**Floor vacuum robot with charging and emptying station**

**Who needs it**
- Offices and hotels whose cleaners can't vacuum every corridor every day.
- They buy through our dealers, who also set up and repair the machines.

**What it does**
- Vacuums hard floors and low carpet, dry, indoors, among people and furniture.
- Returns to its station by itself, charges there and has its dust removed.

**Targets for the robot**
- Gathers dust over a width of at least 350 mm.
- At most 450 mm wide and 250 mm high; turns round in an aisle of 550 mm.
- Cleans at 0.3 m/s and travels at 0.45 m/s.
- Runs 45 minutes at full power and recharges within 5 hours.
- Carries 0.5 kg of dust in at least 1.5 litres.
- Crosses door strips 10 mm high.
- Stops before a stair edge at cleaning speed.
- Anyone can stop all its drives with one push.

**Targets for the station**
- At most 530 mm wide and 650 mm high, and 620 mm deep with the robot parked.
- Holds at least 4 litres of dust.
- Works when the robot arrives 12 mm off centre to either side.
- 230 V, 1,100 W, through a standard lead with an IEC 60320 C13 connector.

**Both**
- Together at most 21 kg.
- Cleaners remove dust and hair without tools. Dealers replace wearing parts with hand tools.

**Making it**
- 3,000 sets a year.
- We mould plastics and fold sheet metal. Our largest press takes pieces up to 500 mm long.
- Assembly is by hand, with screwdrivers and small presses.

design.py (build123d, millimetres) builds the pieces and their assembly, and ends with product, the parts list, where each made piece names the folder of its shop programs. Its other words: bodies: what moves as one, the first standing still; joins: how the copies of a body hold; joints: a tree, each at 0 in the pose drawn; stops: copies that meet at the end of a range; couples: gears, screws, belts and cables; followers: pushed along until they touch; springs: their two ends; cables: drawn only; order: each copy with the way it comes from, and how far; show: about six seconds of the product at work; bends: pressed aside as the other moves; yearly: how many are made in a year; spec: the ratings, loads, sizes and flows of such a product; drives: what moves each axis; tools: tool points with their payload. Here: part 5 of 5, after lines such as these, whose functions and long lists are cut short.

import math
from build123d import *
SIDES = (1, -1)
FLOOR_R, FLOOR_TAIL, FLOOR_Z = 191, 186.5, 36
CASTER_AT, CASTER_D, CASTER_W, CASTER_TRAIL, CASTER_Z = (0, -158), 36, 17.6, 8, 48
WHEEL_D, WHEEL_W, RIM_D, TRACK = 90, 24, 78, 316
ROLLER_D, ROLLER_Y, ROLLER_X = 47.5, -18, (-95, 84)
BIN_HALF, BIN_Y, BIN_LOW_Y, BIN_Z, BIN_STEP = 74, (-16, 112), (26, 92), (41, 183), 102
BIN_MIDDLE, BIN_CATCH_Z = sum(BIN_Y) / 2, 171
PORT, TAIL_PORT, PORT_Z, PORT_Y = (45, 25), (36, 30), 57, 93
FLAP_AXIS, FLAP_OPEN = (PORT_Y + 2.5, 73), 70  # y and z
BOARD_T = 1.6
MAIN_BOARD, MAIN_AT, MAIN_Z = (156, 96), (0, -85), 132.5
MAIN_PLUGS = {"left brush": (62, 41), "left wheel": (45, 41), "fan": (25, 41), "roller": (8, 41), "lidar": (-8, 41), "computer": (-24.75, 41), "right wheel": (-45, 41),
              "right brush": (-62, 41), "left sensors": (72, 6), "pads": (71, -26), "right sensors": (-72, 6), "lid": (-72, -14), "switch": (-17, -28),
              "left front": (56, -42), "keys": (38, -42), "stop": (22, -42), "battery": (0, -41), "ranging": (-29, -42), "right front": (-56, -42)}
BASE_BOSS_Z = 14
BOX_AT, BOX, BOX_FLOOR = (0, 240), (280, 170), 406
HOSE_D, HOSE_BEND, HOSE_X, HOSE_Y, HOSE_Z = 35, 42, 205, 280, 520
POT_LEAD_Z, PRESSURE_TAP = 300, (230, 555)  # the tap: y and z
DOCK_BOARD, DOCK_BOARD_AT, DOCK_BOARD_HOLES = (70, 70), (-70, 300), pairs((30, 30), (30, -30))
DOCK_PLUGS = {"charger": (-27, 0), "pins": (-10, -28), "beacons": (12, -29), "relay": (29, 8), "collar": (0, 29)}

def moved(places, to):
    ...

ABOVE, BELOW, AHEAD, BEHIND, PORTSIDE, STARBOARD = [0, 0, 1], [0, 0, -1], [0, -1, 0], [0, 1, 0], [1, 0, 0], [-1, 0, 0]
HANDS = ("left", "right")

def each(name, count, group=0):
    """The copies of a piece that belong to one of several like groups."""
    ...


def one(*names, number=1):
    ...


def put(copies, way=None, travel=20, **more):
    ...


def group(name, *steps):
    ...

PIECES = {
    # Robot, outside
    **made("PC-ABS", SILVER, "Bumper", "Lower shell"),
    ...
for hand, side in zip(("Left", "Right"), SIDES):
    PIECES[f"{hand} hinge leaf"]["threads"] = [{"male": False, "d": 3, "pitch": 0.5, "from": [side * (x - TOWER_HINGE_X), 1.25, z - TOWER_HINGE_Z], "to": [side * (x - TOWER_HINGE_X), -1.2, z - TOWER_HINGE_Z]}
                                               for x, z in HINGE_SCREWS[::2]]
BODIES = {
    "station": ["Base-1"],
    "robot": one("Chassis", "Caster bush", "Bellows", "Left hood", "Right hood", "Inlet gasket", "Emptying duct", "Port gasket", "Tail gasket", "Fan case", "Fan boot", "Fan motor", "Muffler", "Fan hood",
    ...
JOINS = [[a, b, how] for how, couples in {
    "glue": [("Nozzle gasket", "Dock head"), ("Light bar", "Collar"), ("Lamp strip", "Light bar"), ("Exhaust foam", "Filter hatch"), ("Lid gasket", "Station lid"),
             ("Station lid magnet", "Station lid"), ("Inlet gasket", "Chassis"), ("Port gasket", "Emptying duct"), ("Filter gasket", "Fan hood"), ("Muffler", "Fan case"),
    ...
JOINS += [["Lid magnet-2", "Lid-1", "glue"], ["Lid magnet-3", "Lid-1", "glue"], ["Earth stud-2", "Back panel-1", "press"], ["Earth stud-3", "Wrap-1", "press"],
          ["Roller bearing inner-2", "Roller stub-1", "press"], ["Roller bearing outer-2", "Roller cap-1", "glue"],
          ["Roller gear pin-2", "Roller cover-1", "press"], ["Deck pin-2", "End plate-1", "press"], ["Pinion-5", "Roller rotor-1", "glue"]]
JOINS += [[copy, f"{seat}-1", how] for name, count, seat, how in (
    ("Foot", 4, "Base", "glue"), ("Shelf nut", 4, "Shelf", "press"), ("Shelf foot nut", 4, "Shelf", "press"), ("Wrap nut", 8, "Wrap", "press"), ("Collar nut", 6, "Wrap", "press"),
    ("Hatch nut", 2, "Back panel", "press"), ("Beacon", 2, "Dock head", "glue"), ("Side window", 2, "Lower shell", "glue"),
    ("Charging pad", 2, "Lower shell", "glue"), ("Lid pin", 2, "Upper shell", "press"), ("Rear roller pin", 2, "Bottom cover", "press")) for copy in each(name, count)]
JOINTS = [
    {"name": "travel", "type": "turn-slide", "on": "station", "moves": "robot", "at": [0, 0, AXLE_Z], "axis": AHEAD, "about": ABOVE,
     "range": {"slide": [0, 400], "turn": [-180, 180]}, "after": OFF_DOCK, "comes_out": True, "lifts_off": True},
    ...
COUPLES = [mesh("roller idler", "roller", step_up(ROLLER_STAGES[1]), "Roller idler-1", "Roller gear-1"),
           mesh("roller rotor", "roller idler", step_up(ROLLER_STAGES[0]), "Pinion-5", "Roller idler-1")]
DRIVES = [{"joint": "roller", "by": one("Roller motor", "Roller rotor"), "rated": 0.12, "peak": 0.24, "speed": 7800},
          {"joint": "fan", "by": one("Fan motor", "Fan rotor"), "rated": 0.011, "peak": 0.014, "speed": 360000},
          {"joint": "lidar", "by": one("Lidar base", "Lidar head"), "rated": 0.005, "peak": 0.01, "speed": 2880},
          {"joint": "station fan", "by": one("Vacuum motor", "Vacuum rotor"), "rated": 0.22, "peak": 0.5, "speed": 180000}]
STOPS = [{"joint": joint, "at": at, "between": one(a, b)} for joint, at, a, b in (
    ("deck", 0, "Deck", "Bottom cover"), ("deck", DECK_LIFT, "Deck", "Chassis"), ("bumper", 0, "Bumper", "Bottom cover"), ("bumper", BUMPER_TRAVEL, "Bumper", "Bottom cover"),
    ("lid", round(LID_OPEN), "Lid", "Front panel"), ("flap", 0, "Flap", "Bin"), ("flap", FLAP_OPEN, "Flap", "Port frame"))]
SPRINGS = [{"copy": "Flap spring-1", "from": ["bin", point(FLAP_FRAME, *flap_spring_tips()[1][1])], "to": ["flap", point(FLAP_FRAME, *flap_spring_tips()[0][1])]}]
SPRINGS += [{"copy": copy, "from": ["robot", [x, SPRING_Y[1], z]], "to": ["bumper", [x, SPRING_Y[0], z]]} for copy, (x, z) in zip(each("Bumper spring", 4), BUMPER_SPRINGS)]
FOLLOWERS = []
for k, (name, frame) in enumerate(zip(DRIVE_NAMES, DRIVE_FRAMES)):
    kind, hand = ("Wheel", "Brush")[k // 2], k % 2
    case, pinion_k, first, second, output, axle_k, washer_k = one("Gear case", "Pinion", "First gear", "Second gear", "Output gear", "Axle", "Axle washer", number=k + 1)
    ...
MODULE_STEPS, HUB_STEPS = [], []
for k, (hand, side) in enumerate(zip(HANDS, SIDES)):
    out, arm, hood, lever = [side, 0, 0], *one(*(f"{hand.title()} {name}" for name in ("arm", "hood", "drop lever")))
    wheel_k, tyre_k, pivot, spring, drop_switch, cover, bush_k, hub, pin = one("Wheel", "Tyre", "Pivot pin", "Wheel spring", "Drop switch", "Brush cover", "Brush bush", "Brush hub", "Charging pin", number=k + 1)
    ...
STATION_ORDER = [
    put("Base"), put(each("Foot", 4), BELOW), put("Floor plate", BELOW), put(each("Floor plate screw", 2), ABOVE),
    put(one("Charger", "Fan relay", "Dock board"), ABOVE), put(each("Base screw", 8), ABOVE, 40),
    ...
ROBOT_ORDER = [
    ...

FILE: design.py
    group("lower shell", put("Lower shell"), put("Side window-1", PORTSIDE), put("Side window-2", STARBOARD)),
    put("@lower shell", BEHIND, 210), put(each("Lower shell screw", 4), BELOW), put(each("Charging pad", 2), BEHIND),
    group("frame", put("Frame"),
          group("fan", put("Fan boot"), put(one("Fan motor", "Fan rotor"), BELOW, 50)), put("@fan", BELOW, 40), group("fan case", put("Fan case"), put("Muffler", ABOVE)),
          put("@fan case", BELOW, 30), put(each("Fan case screw", 4), ABOVE), group("fan hood", put("Fan hood"), put("Filter gasket", AHEAD)), put("@fan hood", ABOVE, 60), put(each("Fan hood screw", 2), ABOVE, 60),
          put("Depth camera", BELOW), put(each("Camera screw", 2), ABOVE), put(one("Main board", "Computer", "Speaker", "Line light") + each("Range sensor", 3), ABOVE, 50),
          put(each("Board screw", 12) + each("Line light screw", 2) + each("Frame sensor screw", 3) + each("Bumper spring", 2, 1), ABOVE, 50),
          *(put(one("Bumper switch", "Bumper lever", number=k), BELOW) for k in (1, 2)), put(each("Frame sensor screw", 5)[3:], BELOW)),
    put("@frame", ABOVE, 90), put(each("Frame screw", 6), ABOVE, 90),
    group("upper shell", put("Upper shell"), put(one("Lidar base", "Lidar head"), ABOVE), put("Turret guard", ABOVE, 50), put(each("Lidar screw", 3), ABOVE),
          put(one("Stop switch", "Stop plunger"), ABOVE), put(each("Stop switch screw", 2), ABOVE), put(one("Main switch", "Main rocker"), ABOVE),
          put(one("Key board", "Lid sensor", "Lid magnet"), ABOVE), put(each("Roof screw", 5), ABOVE)),
    put("@upper shell", ABOVE, 70), put(each("Upper shell screw", 6), ABOVE, 70), put(each("Key", 2), ABOVE),
    group("bin", put("Bin"), put("Bin filter", BEHIND, 30),
          group("port", put("Port frame"), put("Flap spring", AHEAD), put("Flap", AHEAD), put("Flap pin", PORTSIDE, 70)), put("@port", BEHIND, 30),
          group("bin lid", put("Bin lid"), put("Handle bar", PORTSIDE, 110), put("Bin seal", BELOW, 40)), put("@bin lid", ABOVE, 40)),
    put("@bin", ABOVE, 170),
    group("lid", put("Lid"), put(each("Lid magnet", 3)[1:], BELOW)), put("@lid", ABOVE), put("Lid pin-1", PORTSIDE, 100), put("Lid pin-2", STARBOARD, 100),
    group("bumper", put("Bumper"), put("Sensor band", AHEAD, 60), put("Rub strip", AHEAD, 60), put("Window bezel", BEHIND), put("Window glass", BEHIND)), put("@bumper", AHEAD, 200),
    group("front panel", put("Front panel"), put("Control panel", ABOVE), put("Light arc", ABOVE)), put("@front panel", ABOVE, 50), put("Stop cap", ABOVE),
    group("bottom cover", put("Bottom cover"), put(each("Rear roller", 2), BELOW), put("Rear roller pin-1", PORTSIDE, 25), put("Rear roller pin-2", STARBOARD, 25)),
    put("@bottom cover", BELOW, 50), put(each("Bottom cover screw", 8), BELOW), put("Battery", BELOW, 80), put("Battery door", BELOW), put(each("Battery door screw", 2), BELOW), *HUB_STEPS,
]


def cleaning(ahead=0, turn=0, run=0):
    """Where the robot stands, how far its wheels have rolled to get there, and how long brushes, fan and lidar have run."""
    rolled = lambda side: round(math.degrees((ahead - side * math.radians(turn) * TRACK / 2) / (WHEEL_D / 2)))
    return {"travel.slide": ahead, "travel.turn": turn, "left wheel": rolled(1), "right wheel": rolled(-1), "caster wheel": round(math.degrees(2 * ahead / CASTER_D)),
            "left brush": -480 * run, "right brush": 480 * run, "roller": 900 * run, "fan": 1440 * run, "lidar": 720 * run}


def lead(d, body, *points, finish="black rubber"):
    """A cable through points on a body; a point that rides on another body names it first."""
    on = [(p[0], p[1:]) if isinstance(p[0], str) else (body, p) for p in points]
    spans = [(Vector(b) - Vector(a)).normalized() for (_, a), (_, b) in zip(on, on[1:])]
    ways = [spans[0], *((a + b).normalized() for a, b in zip(spans, spans[1:])), spans[-1]]
    return {"d": d, "finish": finish, "through": [[name, [round(v, 1) for v in at], [round(v, 2) for v in way]] for (name, at), way in zip(on, ways)]}


def plug_at(name, plugs=MAIN_PLUGS, board=(*MAIN_AT, MAIN_Z)):
    """The first two points of a cable that leaves a board's plug."""
    x, y = moved([plugs[name]], board)[0]
    return (x, y, board[2] + BOARD_T + 1), (x, y, board[2] + BOARD_T + 9)


def dock_plug(name):
    return plug_at(name, DOCK_PLUGS, (*DOCK_BOARD_AT, BASE_BOSS_Z))


def side_leads(hand, s):
    """The harness on one side of the robot."""
    arm = f"{hand} arm"
    return [
        lead(3, "robot", *plug_at(f"{hand} wheel"), (s * 50, -36, 152), (s * 56, -29, 141), (s * 57, -29, 122), (s * 54, -38, 108), (s * 60, -60, 102), (s * 84, -68, 102), (s * 107, -54, 103),
             (s * 107, -22, 106), (s * 90, 8, 115), (s * 86, 26, 117), (s * 86, 35, 107), (s * 85, 35, 95), (arm, s * 85.7, 39, 85), (arm, s * 85.7, 44, 85)),
        lead(2.5, "robot", *plug_at(f"{hand} brush"), (s * 68, -56, 152), (s * 88, -76, 153), (s * 118, -80, 152), (s * 143, -66, 143), (s * 150, -52, 127), (s * 152, -54, 116), (s * 156, -66, 108),
             (s * 157, -68, 92)),
        lead(3, "robot", *plug_at(f"{hand} sensors"), (s * 82, -83, 157), (s * 115, -84, 158), (s * 147, -64, 149), (s * 155, -51, 130), (s * 156, -48, 118), (s * 157, -36, 114), (s * 157, -10, 113),
             (s * 158, 24, 113), (s * 160, 37, 112), (s * 161, 44, 111)),
        lead(2, "robot", (s * 162, 45, 111), (s * 172, 40, 113), (s * 181, 28, 104), (s * 183, 12, 80), (s * 185, 9, 60)),
        lead(2, "robot", (s * 185, 4, 55), (s * 183, -12, 57), (s * 182, -38, 59), (s * 180, -50, 59), (s * 178, -55, 53)),
        lead(2, "robot", (s * 185, 12, 55), (s * 182, 30, 55), (s * 177, 62, 54), (s * 163, 92, 54), (s * 125, 127, 56), (s * 95, 146, 58), (s * 84, 150, 53)),
        lead(3, "robot", *plug_at(f"{hand} front"), (s * 66, -133, 153), (s * 84, -138, 146), (s * 88, -138, 124), (s * 90, -141, 108), (s * 93, -151, 97), (s * 94, -161, 99), (s * 94, -163, 107)),
        lead(2, "robot", (s * 86, -167.5, 107), (s * 88, -165, 92), (s * 93, -161, 78)),
        lead(2, "robot", (s * 87, -164, 66), (s * 76, -165, 66), (s * 56, -172, 66), (s * 36, -181, 66), (s * 26, -184, 66)),
        lead(2, "robot", (s * 26, -184, 62), (s * 32, -182, 62), (s * 37, -179, 59), (s * 38.5, -178, 53)),
        lead(2, "robot", (s * 7, -186, 143), (s * 24, -181, 143), (s * 68, -165, 143), (s * 100, -149, 145), (s * 116, -143, 146), (s * 124, -138.5, 146)),
    ]


# Rails. Robot: the battery gives 14.4 V and 20 A through the main board's 20 A blade fuse; with every bridge at its limit the robot takes 19 A, at its ratings 12 A.
# The main switch feeds two step-down converters of 5 V and 3 A: one for line light and lamps, and for the regulator that gives 3.3 V and 0.4 A to controller,
# encoders and all sensors; the other, which the controller switches off when idle or charging, for computer, camera and loudspeaker (2.6 A).
# A third converter, of 5 V and 1 A, serves the lidar alone; its feed runs through main switch and stop switch, so the lidar's motor stops with the drives.
# The 30 A stop relay feeds all other drives; its coil runs through the same two switches. It closes onto precharged capacitors, and the controller reads the rail behind it.
# At a stop the controller idles the fan and shorts the windings while the relay drops; the capacitors keep the bridges braking for 0.2 s. No motor has a brake of its own.
# Station: 230 V and 6 A from the fused inlet; the charger gives 16.8 V and 3 A; the dock board's switching regulator gives 5 V and 0.5 A, of which 0.21 A are used.
#   Each brushed motor has a DRV8870 bridge, whose shunt the controller reads to find a jam
#   Wheel motors: 3 A peak; encoders: the controller's timers; plugs "left wheel", "right wheel"
#   Brush motors: 1 A peak; plugs "left brush", "right brush".  Roller motor: 3.3 A peak; plug "roller"
#   Fan: its own driver, 6.3 A, with speed input and output; plug "fan".  Lidar: its own driver and encoder; plug "lidar", serial to the computer
#   Drop switches, wall sensors, side and rear cliff sensors: plugs "left sensors", "right sensors"; the docking receiver's two eyes: "right sensors"
#   Proximity sensors, nose cliff sensors, bumper switches: "left front", "right front".  Range sensors, line light: "ranging"
#   Lid sensor: "lid".  Keys and lamps: "keys".  Stop switch: "stop".  Main switch: "switch"
#   Charging pads: plug "pads", through a diode to the battery.  Depth camera and loudspeaker: the computer
#   Vacuum motor: the solid-state relay, from the dock board's plug "relay".  Charging pins: a switch on the dock board, plug "pins"
#   Beacons, each with its own code: plug "beacons".  Lamp strip, lid sensor, bag sensor: plug "collar".  Shelf, wrap and back panel are earthed, each at its own stud
# The leads of the wheel modules and of the upper shell have loops, by which these come 100 out and are unplugged; each wheel lead has an in-line plug over its hood.
# A cable of several cores is drawn as one, and the sensors on one plug as a chain; plugs and ties aren't drawn
CABLES = [
    *(cable for hand, side in zip(HANDS, SIDES) for cable in side_leads(hand, side)),
    # The battery's lead has two cores of 1.25 mm2 for each pole, and the thermistor's
    lead(6, "robot", *plug_at("battery"), (0.5, -127, 154.5), (4.5, -135, 166), (11, -147.5, 169), (16.5, -158.5, 161.5), (18, -162.5, 148), (15, -157, 134.5), (8, -146, 126.5),
         (0.5, -137.5, 118.5), (-8.5, -118.5, 115.5), (-9, -108, 115)),
    lead(4, "robot", *plug_at("fan"), (34, -37, 154), (48, -30, 144), (51, -29, 122), (61, -29, 107), (86, -22, 104), (95, 4, 114), (95, 60, 115), (86, 106, 112), (74, 140, 108),
         (60, 153.5, 109.5), (47, 153.5, 115.5), (37, 153.5, 115.5), (20, 152, 110)),
    lead(2.5, "robot", *plug_at("roller"), (10, -36, 151), (13, -29, 140), (14, -29, 122), (21, -42, 109), (25, -50, 96), (26, -52, 75), ("deck", 35, -52, 64), ("deck", 44, -52, 64)),
    lead(3, "robot", *plug_at("pads"), (80, -104, 161), (120, -89, 164), (148, -63, 155), (146, -51, 130), (141, -50, 117), (120, -43, 114), (107, -10, 114), (104, 70, 114), (89, 107, 100),
         (66, 150, 92), (51, 176, 93), (46.7, 186, 93)),
    lead(2.5, "robot", (46, 186, 92), (42, 175, 89), (26, 163, 86), (0, 161, 85), (-26, 163, 86), (-42, 175, 89), (-46, 186, 92)),
    lead(3, "robot", *plug_at("lidar"), (-16, -50, 154), (-44, -72, 157), (-58, -96, 157), (-44, -112, 160), (-22, -98, 162), (-6, -76, 162), (0, -62, 166), (0, -60, 175.5)),
    lead(3, "robot", *plug_at("computer"), (-36, -44, 157), (-66, -42, 159), (-80, -40, 146), (-82, -40, 135)),
    lead(3, "robot", (-82, -52, 135), (-81, -56, 152), (-60, -84, 163), (-18, -122, 161), (-7, -141, 150), (-6, -145, 124), (-5, -144, 110), (-4, -152, 101)),
    lead(3, "robot", (-82, -24, 135), (-81, -25, 146), (-66, -25, 159), (66, -25, 159), (82, -28, 146), (88, -32, 141)),
    lead(2.5, "robot", *plug_at("keys"), (44, -120, 155), (62, -98, 158), (58, -74, 159), (40, -74, 160), (27, -98, 163), (22, -112, 166), (21, -115, 175), (19, -115, 183), (18, -119, 187),
         (18, -123.5, 186.8)),
    lead(3, "robot", *plug_at("stop"), (24, -124, 157), (31, -106, 161), (32, -78, 161), (17, -64, 160), (6, -82, 161), (13, -104, 162), (16, -114, 167), (15, -116, 175), (11, -120, 179.5),
         (4, -125, 180), (2, -131, 180)),
    lead(3, "robot", *plug_at("switch"), (-12, -106, 159), (10, -92, 166), (50, -86, 166), (100, -80, 167), (136, -50, 162), (141, -10, 156), (135, 34, 151), (113, 46, 151), (104, 45, 163.5)),
    lead(2, "robot", *plug_at("lid"), (-82, -94, 160), (-120, -82, 163), (-146, -46, 162), (-128, -10, 162), (-100, 0, 163), (-92, 15, 167), (-90, 23, 177.5), (-87, 60, 179), (-86, 112, 179),
         (-78, 132, 181), (-68, 138, 185)),
    lead(2, "robot", (-82, 151, 53), (-76, 154, 63), (-52, 166, 82), (-20, 176, 91), (-8, 179, 91)),
    lead(2.5, "robot", *plug_at("ranging"), (-31, -138, 153), (-26, -165, 150), (-15, -182, 147), (-7, -185, 147)),
    lead(2, "robot", (7, -183, 141), (13, -180, 138), (15, -179, 131.5)),
    lead(5, "station", (-152, 327, 85), (-148, 312, 84), (-120, 306, 92), (-20, 326, 92), (70, 328, 62), (100, 322, 48), (102, 322, 34)),
    lead(5, "station", (-166, 327, 85), (-168, 310, 82), (-166, 296, 66), (-166, 295, 48)),
    lead(3, "station", (-176, 327, 85), (-180, 314, 88), (-196, 308, 120), (-205, 312, 245), (-205, 308, 264), (-205, 299, 268), finish="#5fa83a rubber"),
    lead(3, "station", (-176, 327, 82), (-178, 315, 90), (-170, 316, 115), (-166, 336, 129), (-176, 348, 130), (-186, 348.6, 130), finish="#5fa83a rubber"),
    lead(3, "station", (-176, 327, 88), (-182, 317, 95), (-194, 324, 107), (-201, 344, 110), (-212, 347.6, 110), finish="#5fa83a rubber"),
    lead(5, "station", (118, 322, 34), (118, 322, 60), (80, 322, 150), (-60, 290, 226), (-118, 250, 250), (-126, 242, 282), (-104, 240, 300), (-80, 240, 300), (-43, 240, 300)),
    lead(4, "station", *dock_plug("charger"), (-108, 296, 42), (-122, 292, 40), (-132, 292, 38)),
    lead(3, "station", *dock_plug("pins"), (-72, 262, 55), (-42, 253, 85), (-31, 244, 93), (-30, 234, 93)),
    lead(3, "station", *dock_plug("pins"), (-66, 268, 60), (-30, 262, 94), (10, 256, 98), (28, 245, 94), (30, 234, 93)),
    *(lead(1.5, "station", *((x + k * 2, y, z) for x, y, z in dock_plug("beacons")), (k * 2 - 48, 261, 66), (leg - 14, 252, 85), (leg, 242, 93), (leg, 232.5, 93))
      for k, leg in zip((-1.5, -0.5, 0.5, 1.5), (-5, -3, 3, 5))),
    lead(2, "station", *dock_plug("relay"), (-30, 311, 32), (20, 316, 28), (78, 314, 28), (92, 315, 28)),
    lead(3, "station", *dock_plug("collar"), (-90, 320, 120), (-150, 240, 250), (-165, 215, 290), (-200, 198, 480), (-205, 195, 560), (-205, 193, 572), (-205, 188, 573.5), (-205, 183, 573)),
    lead(3, "station", (-203, 183, 573), (-203, 189, 573.5), (-203, 194.2, 571), (-201, 192.5, 561), (-190, 165, 558), (-135, 150, 560), (-60, 139, 561), (-35, 131, 561)),
    lead(2, "station", (35, 131, 561), (60, 139, 561), (135, 150, 560), (188, 172, 558), (203, 244, 556), (205, 255, 566), (205, 253, 573), (205, 245, 574)),
    lead(3, "station", (202, 245, 574.5), (202.5, 251, 574.5), (203, 254, 569), (198, 250, 559), (168, *PRESSURE_TAP), (150, *PRESSURE_TAP), (137, *PRESSURE_TAP), finish="clear"),
]

product = {
    "name": "Commercial floor vacuum robot with charging and emptying station",
    "yearly": 3000,
    "pieces": PIECES,
    "bodies": BODIES,
    "joins": JOINS,
    "joints": JOINTS,
    "stops": STOPS,
    "couples": COUPLES,
    "followers": FOLLOWERS,
    "bends": [["Bellows-1", "Deck-1"]],
    "springs": SPRINGS,
    "drives": DRIVES,
    "tools": [{"on": "Bin-1", "at": [0, BIN_MIDDLE, BIN_STEP], "payload_kg": 0.5}],
    "cables": CABLES,
    "order": [*STATION_ORDER, group("robot", *ROBOT_ORDER), put("@robot", path=[[0, 0, 3], [0, -420, 0]])],
    "show": [{"move": cleaning(400, 0, 1.5), "seconds": 1.5, "steady": True}, {"move": cleaning(400, 90, 2.5), "seconds": 1, "steady": True},
             {"move": cleaning(400, 0, 3.5), "seconds": 1, "steady": True}, {"move": cleaning(0, 0, 5), "seconds": 1.5, "steady": True},
             {"move": {"station fan": 1440, "flap": FLAP_OPEN}, "light": True, "seconds": 1}],
    "spec": {"grams": 18500, "volts": 230, "watts": 1100,
             "flows": [{"of": "air", "in": [0, ROLLER_Y + 8, FLOOR_Z + 16], "out": [0, BIN_MIDDLE, BIN_STEP + 20], "bore": 12},
                       {"of": "air", "in": [0, BIN_MIDDLE, PORT_Z], "out": [0, BOX_AT[1], HOSE_Z], "open": {"flap": FLAP_OPEN}, "bore": 20}]},
}
